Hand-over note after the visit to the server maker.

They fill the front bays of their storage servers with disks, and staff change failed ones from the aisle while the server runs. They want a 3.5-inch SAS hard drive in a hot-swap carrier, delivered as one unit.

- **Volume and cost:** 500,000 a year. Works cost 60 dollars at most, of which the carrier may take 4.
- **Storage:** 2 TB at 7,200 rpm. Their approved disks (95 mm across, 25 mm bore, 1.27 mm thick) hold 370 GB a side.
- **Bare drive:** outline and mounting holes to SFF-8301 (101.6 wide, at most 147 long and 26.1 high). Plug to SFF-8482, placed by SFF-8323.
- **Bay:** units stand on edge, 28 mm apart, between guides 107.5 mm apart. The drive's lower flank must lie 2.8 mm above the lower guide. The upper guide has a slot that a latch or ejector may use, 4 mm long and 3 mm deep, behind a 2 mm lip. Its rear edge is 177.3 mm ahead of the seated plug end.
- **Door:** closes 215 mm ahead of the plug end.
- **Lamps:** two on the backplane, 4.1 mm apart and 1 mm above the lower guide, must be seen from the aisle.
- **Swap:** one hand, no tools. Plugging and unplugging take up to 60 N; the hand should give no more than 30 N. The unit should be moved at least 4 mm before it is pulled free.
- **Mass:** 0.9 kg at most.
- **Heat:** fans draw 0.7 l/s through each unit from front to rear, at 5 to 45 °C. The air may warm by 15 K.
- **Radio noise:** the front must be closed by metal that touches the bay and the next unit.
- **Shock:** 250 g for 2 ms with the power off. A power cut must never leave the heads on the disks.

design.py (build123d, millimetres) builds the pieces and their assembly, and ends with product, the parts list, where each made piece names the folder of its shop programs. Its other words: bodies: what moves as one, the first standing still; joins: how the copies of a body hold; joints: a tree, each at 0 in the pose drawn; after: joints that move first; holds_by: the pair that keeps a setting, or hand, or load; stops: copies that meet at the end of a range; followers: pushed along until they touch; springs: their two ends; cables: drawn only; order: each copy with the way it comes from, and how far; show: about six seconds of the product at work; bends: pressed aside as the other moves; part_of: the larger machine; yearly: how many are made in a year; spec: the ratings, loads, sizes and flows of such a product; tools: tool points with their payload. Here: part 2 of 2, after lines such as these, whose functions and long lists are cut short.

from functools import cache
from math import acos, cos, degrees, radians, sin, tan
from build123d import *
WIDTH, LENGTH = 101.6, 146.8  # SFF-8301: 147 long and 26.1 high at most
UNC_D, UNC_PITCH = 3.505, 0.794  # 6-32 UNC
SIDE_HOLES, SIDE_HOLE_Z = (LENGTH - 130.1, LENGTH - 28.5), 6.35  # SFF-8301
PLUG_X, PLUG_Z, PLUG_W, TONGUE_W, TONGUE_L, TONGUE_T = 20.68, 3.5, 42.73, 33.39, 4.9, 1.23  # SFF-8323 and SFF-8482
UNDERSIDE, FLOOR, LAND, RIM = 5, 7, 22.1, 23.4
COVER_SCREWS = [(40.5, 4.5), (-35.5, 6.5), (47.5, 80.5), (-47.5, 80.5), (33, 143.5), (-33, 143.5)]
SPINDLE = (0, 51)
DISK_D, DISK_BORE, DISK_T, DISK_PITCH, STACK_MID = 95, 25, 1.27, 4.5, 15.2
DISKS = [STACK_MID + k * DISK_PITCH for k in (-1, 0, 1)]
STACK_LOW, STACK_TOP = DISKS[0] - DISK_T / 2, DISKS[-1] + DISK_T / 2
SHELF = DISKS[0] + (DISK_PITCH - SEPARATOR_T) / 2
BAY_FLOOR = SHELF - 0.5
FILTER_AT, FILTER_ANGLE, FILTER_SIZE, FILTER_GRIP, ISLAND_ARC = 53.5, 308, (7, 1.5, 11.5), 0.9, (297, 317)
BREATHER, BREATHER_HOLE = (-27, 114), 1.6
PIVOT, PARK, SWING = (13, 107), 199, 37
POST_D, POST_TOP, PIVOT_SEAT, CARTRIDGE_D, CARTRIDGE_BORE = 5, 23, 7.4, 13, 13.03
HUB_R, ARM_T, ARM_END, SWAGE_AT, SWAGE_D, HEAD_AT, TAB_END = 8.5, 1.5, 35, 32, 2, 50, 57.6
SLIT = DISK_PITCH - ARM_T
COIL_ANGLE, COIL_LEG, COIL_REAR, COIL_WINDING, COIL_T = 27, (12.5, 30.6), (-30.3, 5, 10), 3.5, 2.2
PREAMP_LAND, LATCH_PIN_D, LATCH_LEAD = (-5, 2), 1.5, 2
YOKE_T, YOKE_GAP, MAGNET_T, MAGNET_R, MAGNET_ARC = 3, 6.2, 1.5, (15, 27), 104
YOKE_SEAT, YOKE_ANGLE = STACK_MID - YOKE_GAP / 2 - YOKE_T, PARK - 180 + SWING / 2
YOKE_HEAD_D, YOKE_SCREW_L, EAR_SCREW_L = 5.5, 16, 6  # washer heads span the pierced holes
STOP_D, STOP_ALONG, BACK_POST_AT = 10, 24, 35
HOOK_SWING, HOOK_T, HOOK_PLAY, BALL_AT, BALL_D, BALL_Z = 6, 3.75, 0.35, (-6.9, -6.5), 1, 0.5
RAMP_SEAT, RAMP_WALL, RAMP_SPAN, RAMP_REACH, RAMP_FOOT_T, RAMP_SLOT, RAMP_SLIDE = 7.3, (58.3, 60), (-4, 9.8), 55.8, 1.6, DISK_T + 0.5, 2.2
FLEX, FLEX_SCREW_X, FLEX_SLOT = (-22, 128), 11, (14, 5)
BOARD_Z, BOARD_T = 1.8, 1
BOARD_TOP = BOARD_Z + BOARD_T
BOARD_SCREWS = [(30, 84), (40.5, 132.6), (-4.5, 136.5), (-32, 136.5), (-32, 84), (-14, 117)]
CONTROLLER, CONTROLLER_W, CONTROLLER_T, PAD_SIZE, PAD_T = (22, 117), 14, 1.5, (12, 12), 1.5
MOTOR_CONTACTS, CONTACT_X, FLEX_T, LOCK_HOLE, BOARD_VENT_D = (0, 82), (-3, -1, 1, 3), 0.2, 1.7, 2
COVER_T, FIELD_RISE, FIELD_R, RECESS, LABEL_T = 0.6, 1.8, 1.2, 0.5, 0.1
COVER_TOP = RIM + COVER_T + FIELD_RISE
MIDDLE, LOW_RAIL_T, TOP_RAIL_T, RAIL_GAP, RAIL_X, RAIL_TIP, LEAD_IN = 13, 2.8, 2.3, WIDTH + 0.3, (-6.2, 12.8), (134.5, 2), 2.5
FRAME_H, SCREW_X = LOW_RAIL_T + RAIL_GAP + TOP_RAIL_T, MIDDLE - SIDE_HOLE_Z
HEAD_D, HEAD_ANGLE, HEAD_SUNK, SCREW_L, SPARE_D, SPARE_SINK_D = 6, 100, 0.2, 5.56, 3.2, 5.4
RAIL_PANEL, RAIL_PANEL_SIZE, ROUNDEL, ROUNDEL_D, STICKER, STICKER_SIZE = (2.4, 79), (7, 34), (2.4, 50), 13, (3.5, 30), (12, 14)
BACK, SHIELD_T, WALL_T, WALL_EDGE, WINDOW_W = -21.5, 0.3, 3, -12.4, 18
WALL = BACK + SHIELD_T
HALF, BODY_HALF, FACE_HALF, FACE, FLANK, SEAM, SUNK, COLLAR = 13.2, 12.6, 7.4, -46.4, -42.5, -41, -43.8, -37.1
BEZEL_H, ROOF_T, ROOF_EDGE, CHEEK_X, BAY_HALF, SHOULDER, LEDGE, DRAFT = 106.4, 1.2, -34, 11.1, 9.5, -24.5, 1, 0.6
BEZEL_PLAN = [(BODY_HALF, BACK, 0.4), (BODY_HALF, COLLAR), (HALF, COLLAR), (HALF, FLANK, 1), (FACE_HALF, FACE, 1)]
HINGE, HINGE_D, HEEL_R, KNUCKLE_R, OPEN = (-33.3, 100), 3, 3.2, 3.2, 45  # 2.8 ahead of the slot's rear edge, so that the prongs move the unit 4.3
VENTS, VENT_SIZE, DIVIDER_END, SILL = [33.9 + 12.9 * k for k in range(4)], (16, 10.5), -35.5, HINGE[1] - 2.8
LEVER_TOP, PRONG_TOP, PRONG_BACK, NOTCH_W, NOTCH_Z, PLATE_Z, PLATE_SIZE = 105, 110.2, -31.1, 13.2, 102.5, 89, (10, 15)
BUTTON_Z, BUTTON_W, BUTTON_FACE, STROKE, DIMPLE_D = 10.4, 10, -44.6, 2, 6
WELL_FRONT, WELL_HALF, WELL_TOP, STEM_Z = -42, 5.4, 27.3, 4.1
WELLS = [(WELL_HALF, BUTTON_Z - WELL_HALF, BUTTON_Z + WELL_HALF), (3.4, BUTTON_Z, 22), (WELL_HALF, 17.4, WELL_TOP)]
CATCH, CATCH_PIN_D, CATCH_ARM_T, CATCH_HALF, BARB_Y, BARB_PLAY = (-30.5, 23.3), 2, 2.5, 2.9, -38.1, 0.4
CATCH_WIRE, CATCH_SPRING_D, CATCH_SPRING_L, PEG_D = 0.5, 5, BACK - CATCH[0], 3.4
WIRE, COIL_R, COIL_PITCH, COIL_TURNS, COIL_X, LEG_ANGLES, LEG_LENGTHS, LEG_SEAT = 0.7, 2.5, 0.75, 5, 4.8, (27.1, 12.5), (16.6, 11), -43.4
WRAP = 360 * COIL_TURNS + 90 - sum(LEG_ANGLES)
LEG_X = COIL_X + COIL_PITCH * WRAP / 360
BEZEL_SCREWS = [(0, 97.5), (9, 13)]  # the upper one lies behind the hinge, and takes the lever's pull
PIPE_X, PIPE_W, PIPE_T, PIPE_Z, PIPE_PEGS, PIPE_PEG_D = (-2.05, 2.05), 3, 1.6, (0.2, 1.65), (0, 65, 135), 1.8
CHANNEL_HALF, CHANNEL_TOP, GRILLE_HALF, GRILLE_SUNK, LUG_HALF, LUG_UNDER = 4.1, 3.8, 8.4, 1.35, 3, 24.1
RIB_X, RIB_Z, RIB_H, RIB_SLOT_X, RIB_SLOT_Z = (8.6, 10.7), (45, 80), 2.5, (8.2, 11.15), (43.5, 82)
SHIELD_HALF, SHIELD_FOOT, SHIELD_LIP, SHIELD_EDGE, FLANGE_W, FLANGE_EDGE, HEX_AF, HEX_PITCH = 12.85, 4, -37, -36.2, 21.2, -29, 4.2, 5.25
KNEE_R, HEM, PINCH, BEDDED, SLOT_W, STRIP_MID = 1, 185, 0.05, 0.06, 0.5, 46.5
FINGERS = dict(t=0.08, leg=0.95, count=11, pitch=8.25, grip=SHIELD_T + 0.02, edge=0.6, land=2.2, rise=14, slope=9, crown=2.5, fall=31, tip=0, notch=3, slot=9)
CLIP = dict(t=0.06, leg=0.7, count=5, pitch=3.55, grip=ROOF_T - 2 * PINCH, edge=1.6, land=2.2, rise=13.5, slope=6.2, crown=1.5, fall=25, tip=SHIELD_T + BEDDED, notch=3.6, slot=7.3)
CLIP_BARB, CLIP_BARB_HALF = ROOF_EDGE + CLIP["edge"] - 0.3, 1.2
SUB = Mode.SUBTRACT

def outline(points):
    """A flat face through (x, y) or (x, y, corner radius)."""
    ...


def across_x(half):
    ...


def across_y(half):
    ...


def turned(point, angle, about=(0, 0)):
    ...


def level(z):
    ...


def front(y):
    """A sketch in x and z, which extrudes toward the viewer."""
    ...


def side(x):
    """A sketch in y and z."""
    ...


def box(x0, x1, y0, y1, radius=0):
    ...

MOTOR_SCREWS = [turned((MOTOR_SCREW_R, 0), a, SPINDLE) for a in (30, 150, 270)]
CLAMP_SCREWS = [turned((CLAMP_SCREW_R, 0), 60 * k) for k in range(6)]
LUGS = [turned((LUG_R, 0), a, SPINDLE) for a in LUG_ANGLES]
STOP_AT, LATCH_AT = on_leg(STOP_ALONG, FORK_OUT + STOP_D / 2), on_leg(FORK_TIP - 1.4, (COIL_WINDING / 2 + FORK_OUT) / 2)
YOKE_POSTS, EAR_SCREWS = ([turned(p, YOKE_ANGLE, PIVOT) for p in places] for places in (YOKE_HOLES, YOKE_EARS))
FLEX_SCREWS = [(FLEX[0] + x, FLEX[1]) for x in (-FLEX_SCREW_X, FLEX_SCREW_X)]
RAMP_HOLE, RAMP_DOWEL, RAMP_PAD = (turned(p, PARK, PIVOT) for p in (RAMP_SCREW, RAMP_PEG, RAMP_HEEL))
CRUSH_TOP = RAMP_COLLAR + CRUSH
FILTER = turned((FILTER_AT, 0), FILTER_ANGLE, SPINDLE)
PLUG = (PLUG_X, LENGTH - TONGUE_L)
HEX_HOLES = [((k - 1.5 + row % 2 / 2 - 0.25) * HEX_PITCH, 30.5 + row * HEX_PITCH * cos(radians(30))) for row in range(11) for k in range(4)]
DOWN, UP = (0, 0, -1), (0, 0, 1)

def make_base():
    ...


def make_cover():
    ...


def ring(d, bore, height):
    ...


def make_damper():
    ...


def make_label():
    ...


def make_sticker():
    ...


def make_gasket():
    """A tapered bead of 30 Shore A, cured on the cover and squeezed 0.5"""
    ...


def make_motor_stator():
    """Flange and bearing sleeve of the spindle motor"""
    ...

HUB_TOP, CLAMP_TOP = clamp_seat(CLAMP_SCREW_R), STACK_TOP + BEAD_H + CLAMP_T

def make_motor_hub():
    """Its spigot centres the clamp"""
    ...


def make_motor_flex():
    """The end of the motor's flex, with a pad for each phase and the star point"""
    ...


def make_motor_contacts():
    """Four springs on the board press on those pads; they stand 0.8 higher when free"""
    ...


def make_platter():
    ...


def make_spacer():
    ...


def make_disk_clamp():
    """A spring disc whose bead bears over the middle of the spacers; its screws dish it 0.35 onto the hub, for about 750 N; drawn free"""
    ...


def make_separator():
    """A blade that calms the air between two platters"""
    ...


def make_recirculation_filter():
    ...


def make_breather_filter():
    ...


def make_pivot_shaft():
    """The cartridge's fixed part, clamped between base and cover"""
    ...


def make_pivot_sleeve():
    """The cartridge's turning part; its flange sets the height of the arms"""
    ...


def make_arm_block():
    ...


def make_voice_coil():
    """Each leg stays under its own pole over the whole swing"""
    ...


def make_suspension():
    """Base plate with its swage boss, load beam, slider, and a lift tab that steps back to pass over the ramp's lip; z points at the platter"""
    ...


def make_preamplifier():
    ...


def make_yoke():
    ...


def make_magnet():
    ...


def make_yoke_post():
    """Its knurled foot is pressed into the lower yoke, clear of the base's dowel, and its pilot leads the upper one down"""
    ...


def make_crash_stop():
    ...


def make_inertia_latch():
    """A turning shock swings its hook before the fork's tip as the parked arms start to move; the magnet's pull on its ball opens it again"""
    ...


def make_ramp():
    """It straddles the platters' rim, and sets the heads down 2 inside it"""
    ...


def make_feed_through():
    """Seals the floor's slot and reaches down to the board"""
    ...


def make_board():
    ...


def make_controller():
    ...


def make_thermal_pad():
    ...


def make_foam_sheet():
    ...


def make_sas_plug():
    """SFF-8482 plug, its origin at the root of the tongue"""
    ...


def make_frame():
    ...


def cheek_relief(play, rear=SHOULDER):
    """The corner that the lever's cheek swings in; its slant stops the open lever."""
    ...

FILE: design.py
def make_bezel():
    slant, ledge = cheek_relief(0), cheek_relief(LEDGE)
    lip = SEAM + 1.6
    with BuildPart() as bezel:
        with BuildSketch(side(0)):
            add(outline([(BACK, 0.3), (FACE, 0), (FACE, 4.8), (SUNK, 5.1), (SUNK, 15.5), (FACE, 18.4), (FACE, 20.6), (SEAM, 26), (SEAM, 97), (-39.6, 103.2, 4),
                         (ROOF_EDGE, BEZEL_H - ROOF_T - 0.2), (ROOF_EDGE, BEZEL_H), (BACK, BEZEL_H - 0.15, 0.4)]))
        extrude(amount=HALF, both=True)
        with BuildSketch():
            add(outline(across_x(BEZEL_PLAN)))
        extrude(amount=BEZEL_H, mode=Mode.INTERSECT)
        for s in (-1, 1):
            with BuildSketch(side(s * BODY_HALF)):  # a rim makes the lever's stop as wide as its cheek
                Polygon(*slant, (COLLAR, slant[1][1]), (COLLAR, ledge[1][1]), *ledge[::-1], align=None)
            extrude(amount=s * (HALF - BODY_HALF), dir=(1, 0, 0))
            with BuildSketch(side(s * (CHEEK_X - 0.3))):
                Polygon(*slant, (FACE, slant[1][1]), (FACE, FRAME_H), (SHOULDER, FRAME_H), align=None)
            extrude(amount=s * 3, mode=SUB)

        with BuildSketch(front(BACK)):  # cored from the rear: ducts, hinge bay and side rooms
            for z in VENTS:
                add(box(-11.2, 11.2, z - 5.75 + 0.4 * (z == VENTS[0]), z + 5.75, 0.8))
            add(box(-BAY_HALF, BAY_HALF, 80, BEZEL_H - ROOF_T + 0.1, 0.8))
            for x0, x1 in ((-11.2, -6.7), (6.7, 11.2)):
                add(box(x0, x1, 1.8, WELL_TOP, 0.8))
        extrude(amount=BACK - lip, taper=DRAFT, mode=SUB)
        with BuildSketch(front(BACK)):  # only the middle divider runs back to the shield
            for low, high in (VENTS[:2], VENTS[2:]):
                add(box(-10.4, 10.4, low, high))
        extrude(amount=BACK - DIVIDER_END, taper=DRAFT, mode=SUB)
        with BuildSketch(front(lip)):
            for x0, x1 in ((-11, -6.9), (6.9, 11)):
                add(box(x0, x1, 2, 23, 0.6))
        extrude(amount=lip - WELL_FRONT, taper=DRAFT, mode=SUB)
        for half, low, high in WELLS:  # the button's guide, a neck and the catch's room
            with BuildSketch(front(BACK)):
                add(box(-half, half, low, high, 0.6))
            extrude(amount=BACK - WELL_FRONT, taper=DRAFT, mode=SUB)
        with BuildSketch(front(BACK)):  # channel of the light pipes
            add(box(-CHANNEL_HALF, CHANNEL_HALF, -2, CHANNEL_TOP, 0.5))
        extrude(amount=BACK - FACE - 1.6, taper=DRAFT, mode=SUB)

        with BuildSketch(front(lip)):  # windows in the front wall
            with Locations(*[(0, z) for z in VENTS]):
                RectangleRounded(VENT_SIZE[0] + 0.6, VENT_SIZE[1] - 0.3, 1)
            add(box(0.2 - BAY_HALF, BAY_HALF - 0.2, SILL, BEZEL_H))
            add(box(LEG_X - 1, BAY_HALF - 0.2, 88.5, HINGE[1]))
        extrude(amount=2, mode=SUB)
        with BuildSketch(front(SEAM)):  # room for the lever's ribs
            add(box(*RIB_SLOT_X, *RIB_SLOT_Z))
            mirror(about=Plane.YZ)
        extrude(amount=-RIB_H - 0.3, mode=SUB)
        with BuildSketch(side(0)):  # barb that keeps the ground clip on the roof
            Polygon((ROOF_EDGE, BEZEL_H - 0.1), (ROOF_EDGE, BEZEL_H), (CLIP_BARB, BEZEL_H + 0.3), (CLIP_BARB, BEZEL_H - 0.1), align=None)
        extrude(amount=CLIP_BARB_HALF, both=True)
        with BuildSketch(front(WELL_FRONT)):
            with Locations((0, BUTTON_Z)):
                RectangleRounded(BUTTON_W + 0.4, BUTTON_W + 0.4, 0.7)
            add(box(-3.5, 3.5, 22, WELL_TOP - 0.2))
        extrude(amount=5, mode=SUB)
        with BuildSketch(front(FACE)):
            with Locations(*[(x, PIPE_Z[1] + PIPE_T / 2) for x in PIPE_X]):
                Rectangle(PIPE_W + 0.2, PIPE_T + 0.3)
        extrude(amount=-2, mode=SUB)

        with BuildSketch(front(SEAM)):  # the ducts' dividers reach into the lever
            with Locations(*[(0, (a + b) / 2) for a, b in zip(VENTS, VENTS[1:])]):
                Rectangle(VENT_SIZE[0] - 0.4, 2.2)
        extrude(amount=1.15, taper=3)
        with BuildSketch(side(-10)):  # knuckle, on a web from the front wall
            with Locations(HINGE):
                Circle(KNUCKLE_R)
            Polygon((SEAM + 0.5, 95.4), (HINGE[0], 95.6), (HINGE[0], 97.5), (SEAM + 0.5, SILL), align=None)
        extrude(amount=10 + COIL_X - 1)
        for x in (-2, 2):
            with BuildSketch(side(x)):
                Polygon((HINGE[0], 96), (HINGE[0], 102.9), (-40.5, 102), (-40.5, 96), align=None)
            extrude(amount=0.6, both=True)
        with BuildSketch(front(WELL_FRONT)):  # screw bosses
            with Locations(BEZEL_SCREWS[1]):
                Rectangle(5.6, 4.8)
        extrude(amount=WELL_FRONT - BACK, taper=DRAFT)
        with BuildSketch(front(HINGE[0])):
            with Locations(BEZEL_SCREWS[0]):
                Circle(2.6)
        extrude(amount=HINGE[0] - BACK, taper=DRAFT)
        with BuildSketch(front(BACK)):
            with Locations(*BEZEL_SCREWS):
                Circle(0.92)
        extrude(amount=10, taper=DRAFT, mode=SUB)
        with BuildSketch(side(0)):
            with Locations(HINGE):
                Circle(HINGE_D / 2 + 0.1)
            with Locations(CATCH):
                Circle(CATCH_PIN_D / 2 + 0.05)
        extrude(amount=HALF, both=True, mode=SUB)
    return bezel.part

LEVER_BACK = SEAM - 0.05
LEVER_TIP = [(FACE + 0.4, 21), (LEVER_BACK, 26.4)]


def lever_casting():
    y, z = HINGE
    with BuildPart() as lever:
        with BuildSketch(side(0)):
            add(outline([(LEVER_BACK, LEVER_TOP), (FLANK, LEVER_TOP), (FACE, 99, 3), (FACE, 80, 2), (SUNK, 76, 2), (SUNK, 29, 2), (FACE, 24.2, 2), (FACE, 21), *LEVER_TIP]))
        extrude(amount=HALF, both=True)
        with BuildSketch():
            add(outline(across_x([(HALF, LEVER_BACK), (HALF, FLANK, 1), (FACE_HALF, FACE, 2.5)])))
        extrude(amount=LEVER_TOP, mode=Mode.INTERSECT)
        for s in (-1, 1):  # cheeks, which end in the prongs
            with BuildSketch(side(s * HALF)):
                add(outline([(LEVER_BACK, z - HEEL_R), (y + HEEL_R, z - HEEL_R, HEEL_R), (y + HEEL_R, 106.2), (PRONG_BACK, 106.9),
                             (PRONG_BACK, PRONG_TOP, 0.5), (-33.9, PRONG_TOP, 1.5), (-34.6, 104.4, 4.5), (LEVER_BACK, LEVER_TOP)]))
            extrude(amount=s * (CHEEK_X - HALF))
        with BuildSketch(front(y + HEEL_R)):
            add(box(-CHEEK_X - 0.15, CHEEK_X + 0.15, 90, 115))
        extrude(amount=y + HEEL_R - LEVER_BACK, taper=0.7, mode=SUB)
        with BuildSketch(front(LEVER_BACK)):  # hollow back
            add(box(-10.5, 10.5, 80.5, 101.3, 4))
        extrude(amount=3.5, taper=42, mode=SUB)
        with BuildSketch(front(LEVER_BACK)):  # seat of the spring's leg
            add(box(LEG_X - 3, LEG_X + 0.9, 83, 96, 0.8))
        extrude(amount=LEVER_BACK - LEG_SEAT, taper=5, mode=SUB)
        with BuildSketch(front(LEVER_BACK)):
            add(box(-GRILLE_HALF, GRILLE_HALF, VENTS[0], VENTS[-1]))
        extrude(amount=GRILLE_SUNK, taper=3, mode=SUB)
        with BuildSketch(front(FACE)):
            with Locations(*[(0, z) for z in VENTS]):
                RectangleRounded(VENT_SIZE[0] + 0.2, VENT_SIZE[1] + 0.2, 1.2)
            add(box(-NOTCH_W / 2, NOTCH_W / 2, NOTCH_Z, LEVER_TOP + 2, 0.5))
        extrude(amount=FACE - LEVER_BACK, taper=2, mode=SUB)
        with BuildSketch(front(LEVER_BACK)):  # ribs behind the vents' side bars
            add(box(*RIB_X, *RIB_Z, 0.6))
            mirror(about=Plane.YZ)
        extrude(amount=-RIB_H, taper=2)
        w, h = (v / 2 for v in PLATE_SIZE)
        with BuildSketch(front(FACE)):
            with Locations((0, PLATE_Z)):
                add(outline([(-w, -h, 1), (w - 2, -h, 1), (w, 2 - h, 1), (w, h, 0.6), (-w, h, 1.5)]))
        extrude(amount=-0.4, taper=10, mode=SUB)
        with BuildSketch(front(FLANK - 1)):  # lug that the catch hooks
            add(box(-LUG_HALF, LUG_HALF, 22.5, 26.5, 0.4))
        extrude(amount=FLANK - 1 - BARB_Y - 1.9, taper=1)
        with BuildSketch(side(0)):
            Polygon((LEVER_BACK - 2.1, LUG_UNDER), (BARB_Y, LUG_UNDER), (BARB_Y, 22), (LEVER_BACK - 4, 22), align=None)
            Polygon((BARB_Y, 22), (BARB_Y + 2, 24.3), (BARB_Y + 2, 22), align=None)
        extrude(amount=LUG_HALF + 0.05, both=True, mode=SUB)
    return lever.part


def make_lever():
    with BuildPart() as lever:
        add(lever_casting())
        with BuildSketch(side(0)):
            with Locations(HINGE):
                Circle(HINGE_D / 2)
        extrude(amount=HALF, both=True, mode=SUB)
    return lever.part


def make_hinge_pin():
    """Its knurled end bites into one cheek; the knurl is drawn as a plain band"""
    with BuildPart() as pin:
        for d, length in ((HINGE_D - 0.02, 26), (HINGE_D + 0.08, 1.8)):
            Cylinder(d / 2, length, align=(Align.CENTER, Align.CENTER, Align.MIN))
    return pin.part


FLANGE_Y = WELL_FRONT - BUTTON_FACE


def make_button():
    """Origin in the middle of its face. The legs bottom on the shield."""
    length, stem, half = BACK - STROKE - BUTTON_FACE, CATCH[0] - CATCH_ARM_T - BUTTON_FACE, BUTTON_W / 2
    with BuildPart() as button:
        with BuildSketch(front(0)):
            RectangleRounded(BUTTON_W, BUTTON_W, 0.6)
        extrude(amount=-FLANGE_Y)
        chamfer(button.faces().sort_by(Axis.Y)[0].edges(), 0.3)
        with BuildSketch(front(FLANGE_Y)):
            RectangleRounded(BUTTON_W, BUTTON_W, 0.6)
        extrude(amount=FLANGE_Y - length, taper=DRAFT)
        with BuildSketch(front(length)):
            RectangleRounded(7.6, 7.8, 0.5)
        extrude(amount=length - 1.7, taper=DRAFT, mode=SUB)
        with BuildSketch(front(length)):
            Rectangle(7.5, BUTTON_W + 2)
        extrude(amount=length - 6, taper=DRAFT, mode=SUB)
        with BuildSketch(side(0)):
            with Locations((0, STEM_Z)):
                add(outline(across_y([(1, 0.7), (stem, 0.6, 0.4)])))
        extrude(amount=3.9, both=True)
        with BuildSketch(front(FLANGE_Y)):
            add(box(-CATCH_HALF, CATCH_HALF, half - 1, half + 1.4))
        extrude(amount=-1.2)
        with BuildSketch(front(0)):
            Circle(DIMPLE_D / 2)
        extrude(amount=-0.5, taper=58, mode=SUB)
    return button.part


def make_catch():
    """A bell crank about x: the button pushes the leg, and the hook drops"""
    barb, seat = BARB_Y - BARB_PLAY - CATCH[0], BUTTON_Z - CATCH[1]
    with BuildPart() as catch:
        with BuildSketch(side(0)):
            add(outline([(0, 0), (-CATCH_ARM_T, 0), (-CATCH_ARM_T, -1.1), (barb, -1.1), (barb, 0.3), (barb - 0.5, 0.3), (barb - 2.3, -1.6), (barb - 2.3, -3.3, 0.6),
                         (-CATCH_ARM_T, -3.3, 1), (-CATCH_ARM_T, seat - 3, 0.6), (0, seat - 3, 0.6)]))
        extrude(amount=CATCH_HALF, both=True)
        with BuildSketch(side(0)):
            Circle(2.6)
        extrude(amount=WELL_HALF - 0.3, both=True, taper=DRAFT)
        with BuildSketch(front(0)):
            with Locations((0, seat)):
                Circle(PEG_D / 2)
        extrude(amount=-2, taper=10)
        with BuildSketch(side(0)):
            Circle(CATCH_PIN_D / 2 + 0.1)
        extrude(amount=WELL_HALF, both=True, mode=SUB)
    return catch.part


def make_catch_spring():
    return ring(CATCH_SPRING_D, CATCH_SPRING_D - 2 * CATCH_WIRE, CATCH_SPRING_L)


def lever_spring_path():
    """From the leg on the lever, round the coil about z, to the leg under the bezel's roof."""
    coil = Edge.make_helix(COIL_PITCH, COIL_PITCH * WRAP / 360, COIL_R)
    start, end = coil @ 0, coil @ 1
    return Wire([Edge.make_line(start - Vector(0, LEG_LENGTHS[0]), start), coil, Edge.make_line(end, end + Vector(*turned((0, LEG_LENGTHS[1]), WRAP)))])


def make_lever_spring():
    path = lever_spring_path()
    with BuildPart() as spring:
        with BuildSketch(Plane(path @ 0, z_dir=path % 0)):
            Circle(WIRE / 2)
        sweep(path=path, is_frenet=True)
    return spring.part


def make_light_pipe():
    low, high = PIPE_Z
    edge = [(LENGTH - LEAD_IN, low), (-24, low), (-38, high), (FACE + 0.3, high)]
    with BuildPart() as pipe:
        with BuildSketch(side(0)):
            Polygon(*edge, *[(y, z + PIPE_T) for y, z in edge[::-1]], align=None)
        extrude(amount=PIPE_W / 2, both=True)
        with BuildSketch(level(low + PIPE_T)):
            with Locations(*[(0, y) for y in PIPE_PEGS]):
                Circle(PIPE_PEG_D / 2 - 0.15)
        extrude(amount=0.9)
    return pipe.part


SHIELD_SLANT = cheek_relief(LEDGE + 0.2, SHOULDER + 0.2)
HEMS = [STRIP_MID + s * ((FINGERS["count"] / 2 - 1) * FINGERS["pitch"] - 0.1) for s in (-1, 1)]  # the strip's hems lie in a long notch, which keeps them from sliding
SHIELD_SIDE = [(BACK - SHIELD_T, SHIELD_FOOT), (BACK - SHIELD_T, BEZEL_H - 1), (SHOULDER + 0.2, BEZEL_H - 1), *SHIELD_SLANT, (SHIELD_LIP, SHIELD_SLANT[1][1]),
               (SHIELD_LIP, HEMS[1]), (SHIELD_EDGE, HEMS[1]), (SHIELD_EDGE, HEMS[0]), (SHIELD_LIP, HEMS[0]), (SHIELD_LIP, SHIELD_FOOT)]
SHIELD_HOLES = [*[(p, 2.6) for p in BEZEL_SCREWS], ((0, BUTTON_Z), PEG_D + 0.2)]


def angle_section(across, y, t=SHIELD_T):
    """A bend of radius t from the shield's back, at that distance across, to a flange that ends at y."""
    return [(0, BACK), (across, BACK, t), (across, y), (across + t, y), (across + t, BACK + t, 2 * t), (0, BACK + t)]


def make_shield():
    with BuildPart() as shield:
        with BuildSketch(level(SHIELD_FOOT)):
            add(outline(angle_section(SHIELD_HALF, SHIELD_LIP)))
            mirror(about=Plane.YZ)
        extrude(amount=BEZEL_H - 1 - SHIELD_FOOT)
        with BuildSketch(side(0)):
            add(outline([*SHIELD_SIDE[2:], (FACE, SHIELD_FOOT), (FACE, BEZEL_H - 1)]))
        extrude(amount=HALF, both=True, mode=SUB)
        with BuildSketch(side(0)):
            with Locations((0, BEZEL_H - 2)):
                add(outline([(y, z, *r) for z, y, *r in angle_section(2, FLANGE_EDGE)]))
        extrude(amount=FLANGE_W / 2, both=True)
        with BuildSketch(front(WALL)):
            with Locations(*HEX_HOLES):
                RegularPolygon(HEX_AF / 2, 6, major_radius=False, rotation=30)
            for place, d in SHIELD_HOLES:
                with Locations(place):
                    Circle(d / 2)
        extrude(amount=SHIELD_T, mode=SUB)
    return shield.part


def tail_length(t, rise, slope, crown, fall, tip):
    """A finger's last straight, which brings its tip back onto its land."""
    up, down = radians(rise), radians(fall)
    return ((KNEE_R + t) * (1 - cos(up)) + slope * sin(up) - crown * (cos(up) - cos(down)) - tip) / sin(down)


def spring_strip(t, leg, count, pitch, grip, edge, land, rise, slope, crown, fall, tip, notch, slot):
    """Bowed fingers along x; every second one has a tab that is hemmed round an edge at y = 0."""
    length = count * pitch
    with BuildPart() as strip:
        with BuildSketch(side(0)):
            with BuildLine():
                flat = PolarLine((0, t / 2), land, 0)
                hem = JernArc(flat @ 0, (-1, 0), (grip + t) / 2, HEM)
                PolarLine(hem @ 1, leg, HEM - 180)
                knee = JernArc(flat @ 1, flat % 1, KNEE_R + t / 2, rise)
                ramp = PolarLine(knee @ 1, slope, rise)
                bow = JernArc(ramp @ 1, ramp % 1, crown + t / 2, -rise - fall)
                PolarLine(bow @ 1, tail_length(t, rise, slope, crown, fall, tip), -fall)
            trace(line_width=t)
        extrude(amount=length / 2, both=True)
        with BuildSketch():
            for k in range(count):
                x = k * pitch - length / 2
                if k % 2 == 0:
                    add(box(x - SLOT_W / 2, x + pitch + SLOT_W / 2, -2, edge))
                if k:
                    add([box(x - SLOT_W / 2, x + SLOT_W / 2, -2, notch), box(x - SLOT_W / 2, x + SLOT_W / 2, slot, 20)])
        extrude(amount=5, both=True, mode=SUB)
        with BuildSketch(level(-0.1)):
            with Locations(*[((k + 0.5) * pitch - length / 2, 0) for k in range(0, count, 2)]):
                Rectangle(pitch + SLOT_W, 2 * leg + 1)
        extrude(amount=-2, mode=SUB)
    return strip.part


def make_finger_strip():
    return spring_strip(**FINGERS)


def make_ground_clip():
    return spring_strip(**CLIP)


@cache
def make_screw(d, length, head_d, head_h, lobes=4):
    """Pan head with a cross or six-lobe recess."""
    with BuildPart() as screw:
        Cylinder(head_d / 2, head_h, align=(Align.CENTER, Align.CENTER, Align.MIN))
        fillet(screw.edges().sort_by(Axis.Z)[-1], head_h / 2)
        Cylinder(d / 2, length, align=(Align.CENTER, Align.CENTER, Align.MAX))
        with BuildSketch(level(head_h)):
            for k in range(lobes // 2):
                SlotOverall(head_d / 2, d / 4, rotation=360 * k / lobes)
        extrude(amount=-head_h / 2, mode=SUB)
    return screw.part


def make_drive_screw():
    """6-32 UNC x 7/32, countersunk, with a cross recess; it enters the drive less than the 3.56 of SFF-8301."""
    sink = (HEAD_D - UNC_D) / 2 / tan(radians(HEAD_ANGLE / 2))
    with BuildPart() as screw:
        with BuildSketch(Plane.XZ):
            Polygon((0, 0), (HEAD_D / 2, 0), (UNC_D / 2, -sink), (UNC_D / 2, -SCREW_L), (0, -SCREW_L), align=None)
        revolve()
        with BuildSketch():
            Rectangle(3.4, 0.9)
            Rectangle(0.9, 3.4)
        extrude(amount=-1.2, taper=12, mode=SUB)
    return screw.part


CARRIER = Pos(-MIDDLE, 0, 0)
DRIVE = Pos(0, 0, LOW_RAIL_T + WIDTH / 2) * Rot(0, -90, 0)
HEADS = DRIVE * Pos(*PIVOT) * Rot(0, 0, PARK)
YOKES = DRIVE * Pos(*PIVOT) * Rot(0, 0, YOKE_ANGLE)
ROTOR = DRIVE * Pos(*SPINDLE)
LATCH = YOKES * Pos(BACK_POST_AT, 0, YOKE_SEAT + YOKE_T + 0.2)
SPRING = CARRIER * Location(Plane((LEG_X, *HINGE), x_dir=(0, *turned((-1, 0), -LEG_ANGLES[0])), z_dir=(-1, 0, 0)))
FLIP = Rot(180, 0, 0)

if __name__ == "__main__":
    m2 = {length: make_screw(2, length, 4, 1.6) for length in (4, 5, 12)}
    platter, spacer, separator, suspension = make_platter(), make_spacer(), make_separator(), make_suspension()
    yoke, magnet, post, stop, pipe, drive_screw = make_yoke(), make_magnet(), make_yoke_post(), make_crash_stop(), make_light_pipe(), make_drive_screw()
    gap_low, gap_high = STACK_MID - YOKE_GAP / 2, STACK_MID + YOKE_GAP / 2
    assembly = Compound(children=[
        DRIVE * make_base(),  # Base-1
        ROTOR * make_motor_stator(),  # Motor stator-1
        ROTOR * make_motor_hub(),  # Motor hub-1
        DRIVE * Pos(*MOTOR_CONTACTS, UNDERSIDE - FLEX_T) * make_motor_flex(),  # Motor flex-1
        *[DRIVE * Pos(*p, FLOOR) * m2[4] for p in MOTOR_SCREWS],  # Motor screw
        *[ROTOR * Pos(0, 0, z - DISK_T / 2) * platter for z in DISKS],  # Platter
        *[ROTOR * Pos(0, 0, z + DISK_T / 2) * spacer for z in DISKS[:2]],  # Spacer
        ROTOR * Pos(0, 0, STACK_TOP) * make_disk_clamp(),  # Disk clamp-1
        *[ROTOR * Pos(*p, CLAMP_TOP) * m2[5] for p in CLAMP_SCREWS],  # Clamp screw
        *[ROTOR * Pos(0, 0, SHELF + k * DISK_PITCH) * separator for k in (0, 1)],  # Separator
        *[DRIVE * Pos(*p, SHELF + 2 * DISK_PITCH) * m2[12] for p in LUGS],  # Separator screw

        DRIVE * Pos(*FILTER, BAY_FLOOR) * Rot(0, 0, FILTER_ANGLE) * make_recirculation_filter(),  # Recirculation filter-1
        DRIVE * Pos(*BREATHER, FLOOR) * make_breather_filter(),  # Breather filter-1
        HEADS * Pos(0, 0, PIVOT_SEAT) * make_pivot_shaft(),  # Pivot shaft-1
        HEADS * make_pivot_sleeve(),  # Pivot sleeve-1
        HEADS * Pos(0, 0, STACK_MID) * make_arm_block(),  # Arm block-1
        HEADS * Pos(0, 0, STACK_MID - COIL_T / 2) * make_voice_coil(),  # Voice coil-1
        *[HEADS * Pos(SWAGE_AT, 0, z + s * SLIT / 2) * Rot(90 + 90 * s, 0, 0) * suspension for z in DISKS for s in (-1, 1)],  # Suspension
        HEADS * Pos(sum(PREAMP_LAND) / 2, -HUB_R, STACK_MID) * make_preamplifier(),  # Preamplifier-1
        HEADS * Pos(*LATCH_AT, STACK_MID - 1.3) * ring(LATCH_PIN_D, 0, 4),  # Latch pin-1
        DRIVE * Pos(*turned(LATCH_AT, PARK - LATCH_LEAD, PIVOT), gap_low) * ring(3, 0, 1.5),  # Latch magnet-1
        *[YOKES * Pos(0, 0, z) * yoke for z in (YOKE_SEAT, gap_high)],  # Yoke
        *[YOKES * Pos(0, 0, z) * magnet for z in (gap_low, gap_high - MAGNET_T)],  # Magnet
        *[DRIVE * Pos(*p, gap_low) * post for p in YOKE_POSTS],  # Yoke post
        *[DRIVE * Pos(*p, gap_low) * stop for p in YOKE_POSTS[:2]],  # Crash stop
        *[DRIVE * Pos(*p, gap_high + YOKE_T) * make_screw(2, YOKE_SCREW_L, YOKE_HEAD_D, 1.6) for p in YOKE_POSTS],  # Yoke screw
        *[DRIVE * Pos(*p, gap_low) * make_screw(2, EAR_SCREW_L, YOKE_HEAD_D, 1.6) for p in EAR_SCREWS],  # Lower yoke screw
        LATCH * make_inertia_latch(),  # Inertia latch-1
        LATCH * Pos(*BALL_AT, BALL_Z) * Sphere(BALL_D / 2),  # Latch ball-1
        HEADS * Pos(0, 0, RAMP_SEAT) * make_ramp(),  # Ramp-1
        DRIVE * Pos(*RAMP_HOLE, CRUSH_TOP) * ring(5, 2.2, 0.3),  # Ramp washer-1
        DRIVE * Pos(*RAMP_HOLE, CRUSH_TOP + 0.3) * m2[4],  # Ramp screw-1
        DRIVE * Pos(*FLEX, YOKE_SEAT) * make_feed_through(),  # Feed-through-1
        *[DRIVE * Pos(*p, YOKE_SEAT + 2) * m2[5] for p in FLEX_SCREWS],  # Flex screw
        DRIVE * make_gasket(),  # Gasket-1
        DRIVE * make_cover(),  # Cover-1
        *[DRIVE * Pos(*p, RIM + COVER_T) * make_screw(2.5, 6, 5, 1.8, lobes=6) for p in COVER_SCREWS],  # Cover screw

        DRIVE * Pos(*PIVOT, RIM + COVER_T) * m2[5],  # Pivot screw-1
        DRIVE * Pos(0, 0, COVER_TOP - RECESS) * make_damper(),  # Damper-1
        DRIVE * Pos(0, 0, COVER_TOP) * make_label(),  # Label-1
        DRIVE * Pos(0, 0, BOARD_Z) * make_board(),  # Board-1
        DRIVE * Pos(*CONTROLLER, BOARD_TOP) * make_controller(),  # Controller-1
        DRIVE * Pos(*CONTROLLER, BOARD_TOP + CONTROLLER_T) * make_thermal_pad(),  # Thermal pad-1
        DRIVE * Pos(0, 0, BOARD_TOP) * make_foam_sheet(),  # Foam sheet-1
        DRIVE * Pos(*PLUG, PLUG_Z) * make_sas_plug(),  # SAS plug-1
        DRIVE * Pos(*MOTOR_CONTACTS, BOARD_TOP) * make_motor_contacts(),  # Motor contacts-1
        *[DRIVE * Pos(*p, BOARD_Z) * FLIP * m2[4] for p in BOARD_SCREWS],  # Board screw
        CARRIER * make_frame(),  # Frame-1
        CARRIER * Pos(*STICKER, FRAME_H) * make_sticker(),  # Sticker-1
        *[CARRIER * Pos(SCREW_X, y, z) * Rot(turn, 0, 0) * drive_screw for z, turn in ((FRAME_H - HEAD_SUNK, 0), (HEAD_SUNK, 180)) for y in SIDE_HOLES],  # Drive screw
        *[CARRIER * Pos(x, 0, 0) * pipe for x in PIPE_X],  # Light pipe
        CARRIER * make_bezel(),  # Bezel-1
        *[CARRIER * Pos(x, WALL + WALL_T - 0.05, z) * Rot(-90, 0, 0) * make_screw(2.2, 13, 4.2, 1.8) for x, z in BEZEL_SCREWS],  # Bezel screw
        CARRIER * make_shield(),  # Shield-1
        CARRIER * Pos(-SHIELD_HALF - SHIELD_T, SHIELD_EDGE, STRIP_MID) * Rot(0, -90, 0) * make_finger_strip(),  # Finger strip-1
        CARRIER * Pos(0, ROOF_EDGE, BEZEL_H - BEDDED) * make_ground_clip(),  # Ground clip-1
        CARRIER * make_lever(),  # Lever-1
        CARRIER * Pos(-13, *HINGE) * Rot(0, 90, 0) * make_hinge_pin(),  # Hinge pin-1
        SPRING * make_lever_spring(),  # Lever spring-1
        CARRIER * Pos(0, BUTTON_FACE, BUTTON_Z) * make_button(),  # Button-1
        CARRIER * Pos(0, *CATCH) * make_catch(),  # Catch-1
        CARRIER * Pos(-12, *CATCH) * Rot(0, 90, 0) * ring(CATCH_PIN_D, 0, 24),  # Catch pin-1
        CARRIER * Pos(0, CATCH[0], BUTTON_Z) * Rot(-90, 0, 0) * make_catch_spring(),  # Catch spring-1
    ])


def spot(place, *point):
    return list((place * Pos(*point)).position)


def copies(name, count):
    return [f"{name}-{k + 1}" for k in range(count)]


def made(name, material, finish, **more):
    return {name: {"folder": name.lower().replace(" ", "_"), "material": material, "finish": finish, **more}}


def bought(name, what, material, finish, grams, **more):
    return {name: {"bought": what, "material": material, "finish": finish, "grams": grams, **more}}


def put(names, way, travel=40, **more):
    return {"put": names if isinstance(names, list) else [names], "from": list(way), "travel": travel, **more}


def moves(place, *steps):
    """Straight moves in a piece's own frame, as the product sees them."""
    return [list(Vector(spot(place, *step)) - place.position) for step in steps]


def wire(d, finish, *points):
    return {"d": d, "finish": finish, "through": [[body, spot(place, *at), moves(place, way)[0]] for body, place, at, way in points]}


ABOVE, BELOW, AHEAD, BEHIND = (-1, 0, 0), (1, 0, 0), (0, -1, 0), (0, 1, 0)
SUSPENSIONS = copies("Suspension", 6)
MOTOR, CARTRIDGE = "spindle motor, 3 phase, 12 V 4 W, 7200 rpm, fluid bearing", "flanged pivot cartridge 5 x 13 x 16, two preloaded ball bearings"
PREAMP_X, PREAMP_Y = sum(PREAMP_LAND) / 2, -HUB_R - 0.25

product = {
    "name": "3.5-inch SAS hard drive in a hot-swap carrier",
    "yearly": 500000,
    "part_of": "server",
    "pieces": {
        **made("Base", "aluminium A380", "#232228 paint"),  # an electrocoat
        **made("Cover", "stainless steel 304", "stainless steel"),
        **made("Damper", "stainless steel 430", "stainless steel"),
        **made("Label", "PET", "white plastic"),
        **made("Gasket", "rubber EPDM", "#3a2420 rubber"),
        **made("Spacer", "aluminium 6061-T6", "aluminium"),
        **made("Disk clamp", "stainless spring steel 301", "stainless steel"),
        **made("Separator", "aluminium A380", "aluminium"),
        **made("Arm block", "aluminium A380", "aluminium"),
        **made("Yoke", "steel DC01", "nickel"),
        **made("Yoke post", "cold-heading steel C10C", "nickel"),
        **made("Crash stop", "rubber FKM", "black rubber"),
        **made("Inertia latch", "acetal (POM)", "white plastic"),
        **made("Ramp", "acetal (POM)", "#e08a1e plastic"),
        **made("Board", "FR4", "green"),
        **made("Thermal pad", "silicone", "grey rubber"),  # a filled gap pad of 3 W/mK
        **made("Foam sheet", "foam", "dark grey foam"),
        **made("Frame", "zinc", "zinc"),
        **made("Sticker", "PET", "white plastic"),
        **made("Light pipe", "PC", "clear"),
        **made("Bezel", "PC-ABS V0", "#2c2b32 plastic"),
        **made("Shield", "stainless steel 304", "stainless steel"),
        **made("Finger strip", "phosphor bronze", "#a9aca9 metal", flexible=True),  # nickel-plated; stainless spring strip would crack in the hems
        **made("Ground clip", "stainless spring steel 301", "#d2cc96 metal", flexible=True),  # straw-coloured by its stress relief
        **made("Lever", "zinc", "#77767a paint"),
        **made("Lever spring", "spring steel", "steel", flexible=True),
        **made("Button", "PC-ABS V0", "#3a3942 plastic"),
        **made("Catch", "acetal (POM)", "black plastic"),
        **made("Catch spring", "spring steel", "steel"),
        **bought("Motor stator", MOTOR, "aluminium", "aluminium", 32),
        **bought("Motor hub", MOTOR, "aluminium", "aluminium", 24, threads=[{"male": False, "d": 2, "pitch": 0.4, "from": [*p, HUB_TOP], "to": [*p, HUB_TOP - 5]} for p in CLAMP_SCREWS]),
        **bought("Motor flex", "polyimide flex with four gold pads, supplied on the spindle's leads", "polyimide", "#b8701c plastic", 0.1),
        **bought("Motor contacts", "spring contact connector, 4 ways, 2 mm pitch, 2.8 mm high free, working height 1.6 to 2.5", "LCP", "black plastic", 0.2),
        **bought("Platter", "magnetic platter 95 x 25 x 1.27", "aluminium", "chrome", 23),
        **bought("Pivot shaft", CARTRIDGE, "stainless steel", "stainless steel", 3),
        **bought("Pivot sleeve", CARTRIDGE, "stainless steel", "stainless steel", 7),
        **bought("Voice coil", "bonded voice coil, 190 turns, 8 ohm 1.5 W", "copper", "copper", 3.3),
        **bought("Magnet", "NdFeB arc magnet R15 x R27 x 1.5, two poles, plated", "NdFeB", "nickel", 5.1),
        **bought("Suspension", "head gimbal assembly with slider and lift tab", "stainless spring steel 301", "stainless steel", 0.1, flexible=True),
        **bought("Preamplifier", "head preamplifier chip on flex, 5 V 0.5 W", "polyimide", "#b8701c plastic", 0.3),
        **bought("Feed-through", "sealed flex connector, 20 spring contacts, with gasket", "LCP", "black plastic", 3),
        **bought("Recirculation filter", "electret filter pad 7 x 11.5 x 1.5", "felt", "white felt", 0.1),
        **bought("Breather filter", "adsorbent breather filter 12 x 5, self-adhesive", "PET", "white plastic", 0.6),
        **bought("Controller", "SAS disk controller chip, LQFP-100, 2.5 W", "epoxy", "black plastic", 0.7),
        **bought("SAS plug", "SAS plug SFF-8482, 29 contacts, two board locks", "LCP", "black plastic", 2),
        **bought("Drive screw", "countersunk screw 6-32 UNC x 7/32, cross recess", "steel", "blackened steel", 0.5,
                 threads=[{"male": True, "d": UNC_D, "pitch": UNC_PITCH, "from": [0, 0, -1.1], "to": [0, 0, -SCREW_L]}]),
        **bought("Cover screw", "pan head screw M2.5 x 6, six-lobe recess T8", "stainless steel", "stainless steel", 0.4,
                 threads=[{"male": True, "d": 2.5, "pitch": 0.45, "from": [0, 0, 0], "to": [0, 0, -6]}]),
        **bought("Yoke screw", "washer head screw M2 x 16, head 5.5, cross recess", "stainless steel", "stainless steel", 0.6,
                 threads=[{"male": True, "d": 2, "pitch": 0.4, "from": [0, 0, 0], "to": [0, 0, -YOKE_SCREW_L]}]),
        **bought("Lower yoke screw", "washer head screw M2 x 6, head 5.5, cross recess", "stainless steel", "stainless steel", 0.4,
                 threads=[{"male": True, "d": 2, "pitch": 0.4, "from": [0, 0, 0], "to": [0, 0, -EAR_SCREW_L]}]),
        **bought("Hinge pin", "knurled pin 3 x 26, knurled at one end", "stainless steel", "stainless steel", 1.4),
        **{name: {"bought": size} for name, size in {
            "Motor screw": "ISO7045 M2x4", "Board screw": "ISO7045 M2x4", "Clamp screw": "ISO7045 M2x5", "Ramp screw": "ISO7045 M2x4", "Flex screw": "ISO7045 M2x5",
            "Pivot screw": "ISO7045 M2x5", "Separator screw": "ISO7045 M2x12", "Bezel screw": "TAPPING 2.2x13",
            "Ramp washer": "ISO7089 M2", "Catch pin": "ISO2338 2x24", "Latch pin": "ISO2338 1.5x4", "Latch magnet": "MAGNET 3x1.5", "Latch ball": "BALL 1"}.items()},
    },
    "bodies": {
        "frame": ["Base-1"],
        "rotor": ["Motor hub-1", *copies("Platter", 3), *copies("Spacer", 2), "Disk clamp-1", *copies("Clamp screw", 6)],
        "actuator": ["Arm block-1", "Pivot sleeve-1", "Voice coil-1", *SUSPENSIONS, "Preamplifier-1", "Latch pin-1"],
        "inertia latch": ["Inertia latch-1", "Latch ball-1"],
        "lever": ["Lever-1", "Hinge pin-1"],
        "button": ["Button-1"],
        "catch": ["Catch-1"],
    },
    "joins": [
        ["Pivot sleeve-1", "Arm block-1", "glue"], ["Latch pin-1", "Arm block-1", "glue"],
        *[[s, "Arm block-1", "press"] for s in SUSPENSIONS],  # each boss slips in and is swaged tight with a ball
        ["Voice coil-1", "Arm block-1", "glue"], ["Preamplifier-1", "Arm block-1", "glue"],
        ["Magnet-1", "Yoke-1", "glue"], ["Magnet-2", "Yoke-2", "glue"], ["Latch magnet-1", "Yoke-1", "glue"],
        *[[post, "Yoke-1", "press"] for post in copies("Yoke post", 3)], ["Latch ball-1", "Inertia latch-1", "press"],
        ["Motor flex-1", "Base-1", "glue"], ["Breather filter-1", "Base-1", "glue"],
        ["Motor stator-1", "Base-1", "glue"],  # seals the motor's bore
        ["Gasket-1", "Cover-1", "overmould"],
        ["Foam sheet-1", "Board-1", "glue"], ["Damper-1", "Cover-1", "glue"], ["Label-1", "Cover-1", "glue"], ["Sticker-1", "Frame-1", "glue"],
        ["Controller-1", "Board-1", "solder"], ["SAS plug-1", "Board-1", "solder"], ["Motor contacts-1", "Board-1", "solder"],
        ["Light pipe-1", "Frame-1", "glue"], ["Light pipe-2", "Frame-1", "glue"],  # elastic adhesive at the pegs
        ["Finger strip-1", "Shield-1", "clamp"],  # its hems pinch the shield, and the bezel's collar keeps them on
        ["Ground clip-1", "Bezel-1", "clamp"],  # it also snaps behind the roof's barb
        ["Hinge pin-1", "Lever-1", "press"],
    ],
    "joints": [
        {"name": "spindle", "type": "hinge", "on": "frame", "moves": "rotor", "at": spot(ROTOR, 0, 0, STACK_MID), "axis": ABOVE},
        {"name": "seek", "type": "hinge", "on": "frame", "moves": "actuator", "at": spot(HEADS, 0, 0, STACK_MID), "axis": ABOVE, "range": [0, SWING],
         "holds_by": ["Suspension-1", "Ramp-1"]},  # when parked, together with the latch magnet; over the platters the coil holds it
        {"name": "shock", "type": "hinge", "on": "frame", "moves": "inertia latch", "at": spot(LATCH, 0, 0, 3), "axis": ABOVE, "range": [0, HOOK_SWING], "holds_by": "load"},
        {"name": "button", "type": "slide", "on": "frame", "moves": "button", "at": spot(CARRIER, 0, BUTTON_FACE, BUTTON_Z), "axis": BEHIND, "range": [0, STROKE]},
        {"name": "catch", "type": "hinge", "on": "frame", "moves": "catch", "at": spot(CARRIER, 0, *CATCH), "axis": (1, 0, 0), "range": [0, 13.7]},
        {"name": "lever", "type": "hinge", "on": "frame", "moves": "lever", "at": spot(CARRIER, 0, *HINGE), "axis": (-1, 0, 0), "range": [0, OPEN], "after": {"button": STROKE},
         "holds_by": ["Catch-1", "Lever-1"]},
    ],
    "stops": [
        {"joint": "seek", "at": 0, "between": ["Arm block-1", "Crash stop-1"]}, {"joint": "seek", "at": SWING, "between": ["Arm block-1", "Crash stop-2"]},
        {"joint": "shock", "at": 0, "between": ["Inertia latch-1", "Base-1"]}, {"joint": "shock", "at": HOOK_SWING, "between": ["Inertia latch-1", "Arm block-1"]},
        {"joint": "button", "at": 0, "between": ["Button-1", "Bezel-1"]}, {"joint": "button", "at": STROKE, "between": ["Button-1", "Shield-1"]},
        {"joint": "lever", "at": 0, "between": ["Lever-1", "Bezel-1"]}, {"joint": "lever", "at": OPEN, "between": ["Lever-1", "Bezel-1"]},
    ],
    "followers": [{"joint": "catch", "between": ["Catch-1", "Button-1"], "toward": -1}],
    "bends": [[s, "Ramp-1"] for s in SUSPENSIONS],
    "springs": [
        {"copy": "Catch spring-1", "from": ["catch", spot(CARRIER, 0, CATCH[0], BUTTON_Z)], "to": ["frame", spot(CARRIER, 0, BACK, BUTTON_Z)]},
        {"copy": "Lever spring-1", "from": ["lever", spot(SPRING, *lever_spring_path() @ 0)], "to": ["frame", spot(SPRING, *lever_spring_path() @ 1)]},
    ],
    "cables": [
        *[wire(0.5, "#b8701c plastic", *[("frame", DRIVE, (x, y, z), (0, 1, 0)) for y, z in ((SPINDLE[1] + 14.5, 2.6), (SPINDLE[1] + 24.5, 2.6), (MOTOR_CONTACTS[1] - 3.4, UNDERSIDE - 0.3))])
          for x in CONTACT_X],  # three phases and the star point, on one flex
        *[wire(0.4, "#b8701c plastic", ("frame", DRIVE, (FLEX[0] + 8, FLEX[1] - 3.75, STACK_MID + z), (1, 0, 0)),
               ("actuator", HEADS, (PREAMP_X + 3, PREAMP_Y, STACK_MID + z), (-1, 0, 0))) for z in (-1.25, -0.75, -0.25, 0.25, 0.75, 1.25)],  # one flex ribbon of twenty tracks
        *[wire(0.25, "#b8701c plastic", ("actuator", HEADS, (SWAGE_AT - 2, -2.3, z + s * (SLIT / 2 - 0.1)), (-1, -1, 0)), ("actuator", HEADS, (24, -4.2, z + s * (SLIT / 2 + 0.3)), (-1, -0.1, 0)),
               ("actuator", HEADS, (8, -6.3, z + s * (SLIT / 2 + 0.3)), (-1, -0.3, 0)), ("actuator", HEADS, (PREAMP_X + 3, PREAMP_Y, z + s * (SLIT / 2 + 0.3)), (-1, 0, 0)))
          for z in DISKS for s in (-1, 1)],  # each head's flex tail, along its arm
        *[wire(0.3, "copper", ("actuator", HEADS, (PREAMP_X - 3, PREAMP_Y, STACK_MID + z), (-1, 0, 0)), ("actuator", HEADS, (-9.3, y - 2.5, STACK_MID + z), (-1, 1.5, 0)),
               ("actuator", HEADS, (-11.6, y, STACK_MID + COIL_T / 2), DOWN)) for y, z in ((-5, 1.7), (-1, 2.8))],  # the coil's leads
    ],

    "order": [
        put("Base-1", ABOVE), put(["Motor stator-1", "Motor hub-1"], ABOVE), put(copies("Motor screw", 3), ABOVE), put("Motor flex-1", BELOW),
        put(["Breather filter-1", "Recirculation filter-1"], ABOVE),
        *[put(name, ABOVE) for name in ("Platter-1", "Spacer-1", "Separator-1", "Platter-2", "Spacer-2", "Separator-2", "Platter-3", "Disk clamp-1")],
        put(copies("Clamp screw", 6) + copies("Separator screw", 3), ABOVE),
        {"put": ["Ramp-1"], "path": moves(HEADS, (0, -RAMP_SLIDE, 0), (0, 0, 30))}, put("Ramp washer-1", ABOVE), put("Ramp screw-1", ABOVE),
        {"group": "lower magnet", "steps": [put("Yoke-1", ABOVE), put(copies("Yoke post", 3), ABOVE), put(["Magnet-1", "Latch magnet-1"], ABOVE)]},
        put(["@lower magnet"], ABOVE), put(copies("Lower yoke screw", 2), ABOVE),
        {"group": "latch", "steps": [put("Inertia latch-1", ABOVE), put("Latch ball-1", ABOVE)]}, put(["@latch"], ABOVE),
        {"group": "head stack", "steps": [
            put("Arm block-1", ABOVE), put(["Voice coil-1", "Latch pin-1"], ABOVE), put("Preamplifier-1", moves(HEADS, (0, -1, 0))[0]),
            *[{"put": [name], "path": moves(HEADS, (0, 0, -0.7 if k % 2 else 0.7), (12, 0, 0))} for k, name in enumerate(SUSPENSIONS)],
            put(["Pivot sleeve-1", "Pivot shaft-1"], ABOVE)]},
        put(["@head stack"], ABOVE, turn={"at": spot(HEADS, 0, 0, 0), "axis": ABOVE, "angle": -6.1}),
        put("Feed-through-1", ABOVE), put(copies("Flex screw", 2), ABOVE), put(copies("Crash stop", 2), ABOVE),
        {"group": "upper magnet", "steps": [put("Yoke-2", ABOVE), put("Magnet-2", BELOW)]}, put(["@upper magnet"], ABOVE), put(copies("Yoke screw", 3), ABOVE),
        {"group": "lid", "steps": [put("Cover-1", ABOVE), put("Gasket-1", BELOW)]}, put(["@lid"], ABOVE),
        put(copies("Cover screw", 6) + ["Pivot screw-1"], ABOVE), put("Damper-1", ABOVE), put("Label-1", ABOVE),
        {"group": "electronics", "steps": [put("Board-1", ABOVE), put(["Controller-1", "SAS plug-1", "Motor contacts-1"], ABOVE), put(["Thermal pad-1", "Foam sheet-1"], ABOVE)]},
        put(["@electronics"], BELOW), put(copies("Board screw", 6), BELOW),
        {"group": "carrier", "steps": [
            put("Bezel-1", AHEAD), put("Lever spring-1", AHEAD), put("Lever-1", AHEAD), put("Hinge pin-1", ABOVE), put("Button-1", BEHIND),
            {"put": ["Catch-1"], "path": [[0, 0, -1.2], [0, 30, 0]]}, put("Catch pin-1", ABOVE), put("Catch spring-1", BEHIND),
            {"group": "screen", "steps": [put("Shield-1", BEHIND), put("Finger strip-1", AHEAD)]}, put(["@screen"], BEHIND), put("Ground clip-1", AHEAD),
            {"group": "rails", "steps": [put("Frame-1", BEHIND), put(copies("Light pipe", 2), DOWN), put("Sticker-1", UP)]}, put(["@rails"], BEHIND),
            put(copies("Bezel screw", 2), BEHIND)]},
        put(["@carrier"], BELOW), put(["Drive screw-1", "Drive screw-2"], UP), put(["Drive screw-3", "Drive screw-4"], DOWN),
    ],
    "show": [
        {"move": {"spindle": 720, "seek": SWING}, "seconds": 1, "steady": True}, {"move": {"spindle": 1440, "seek": 0}, "seconds": 1, "steady": True},
        {"move": {"button": STROKE}, "seconds": 0.6}, {"move": {"lever": OPEN}, "seconds": 1}, {"move": {"button": 0}, "seconds": 0.5},
        {"move": {"lever": 4}, "seconds": 1},
        {"move": {"button": STROKE}, "seconds": 0.2}, {"move": {"lever": 0}, "seconds": 0.3}, {"move": {"button": 0}, "seconds": 0.3},
    ],
    "spec": {
        "mates": [["Base-1", "drive 3.5"]],
        "swap": {"pull": AHEAD, "grip": "Lever-1", "release": "button", "tools": False},
        "air": {"in": AHEAD, "watts": 10, "rise": 15},
        "volts": 12, "watts": 10, "grams": 750,  # the plug also brings 5 V, for the preamplifier
        "loads": [{"joint": "lever", "newtons": 30}],
    },
}
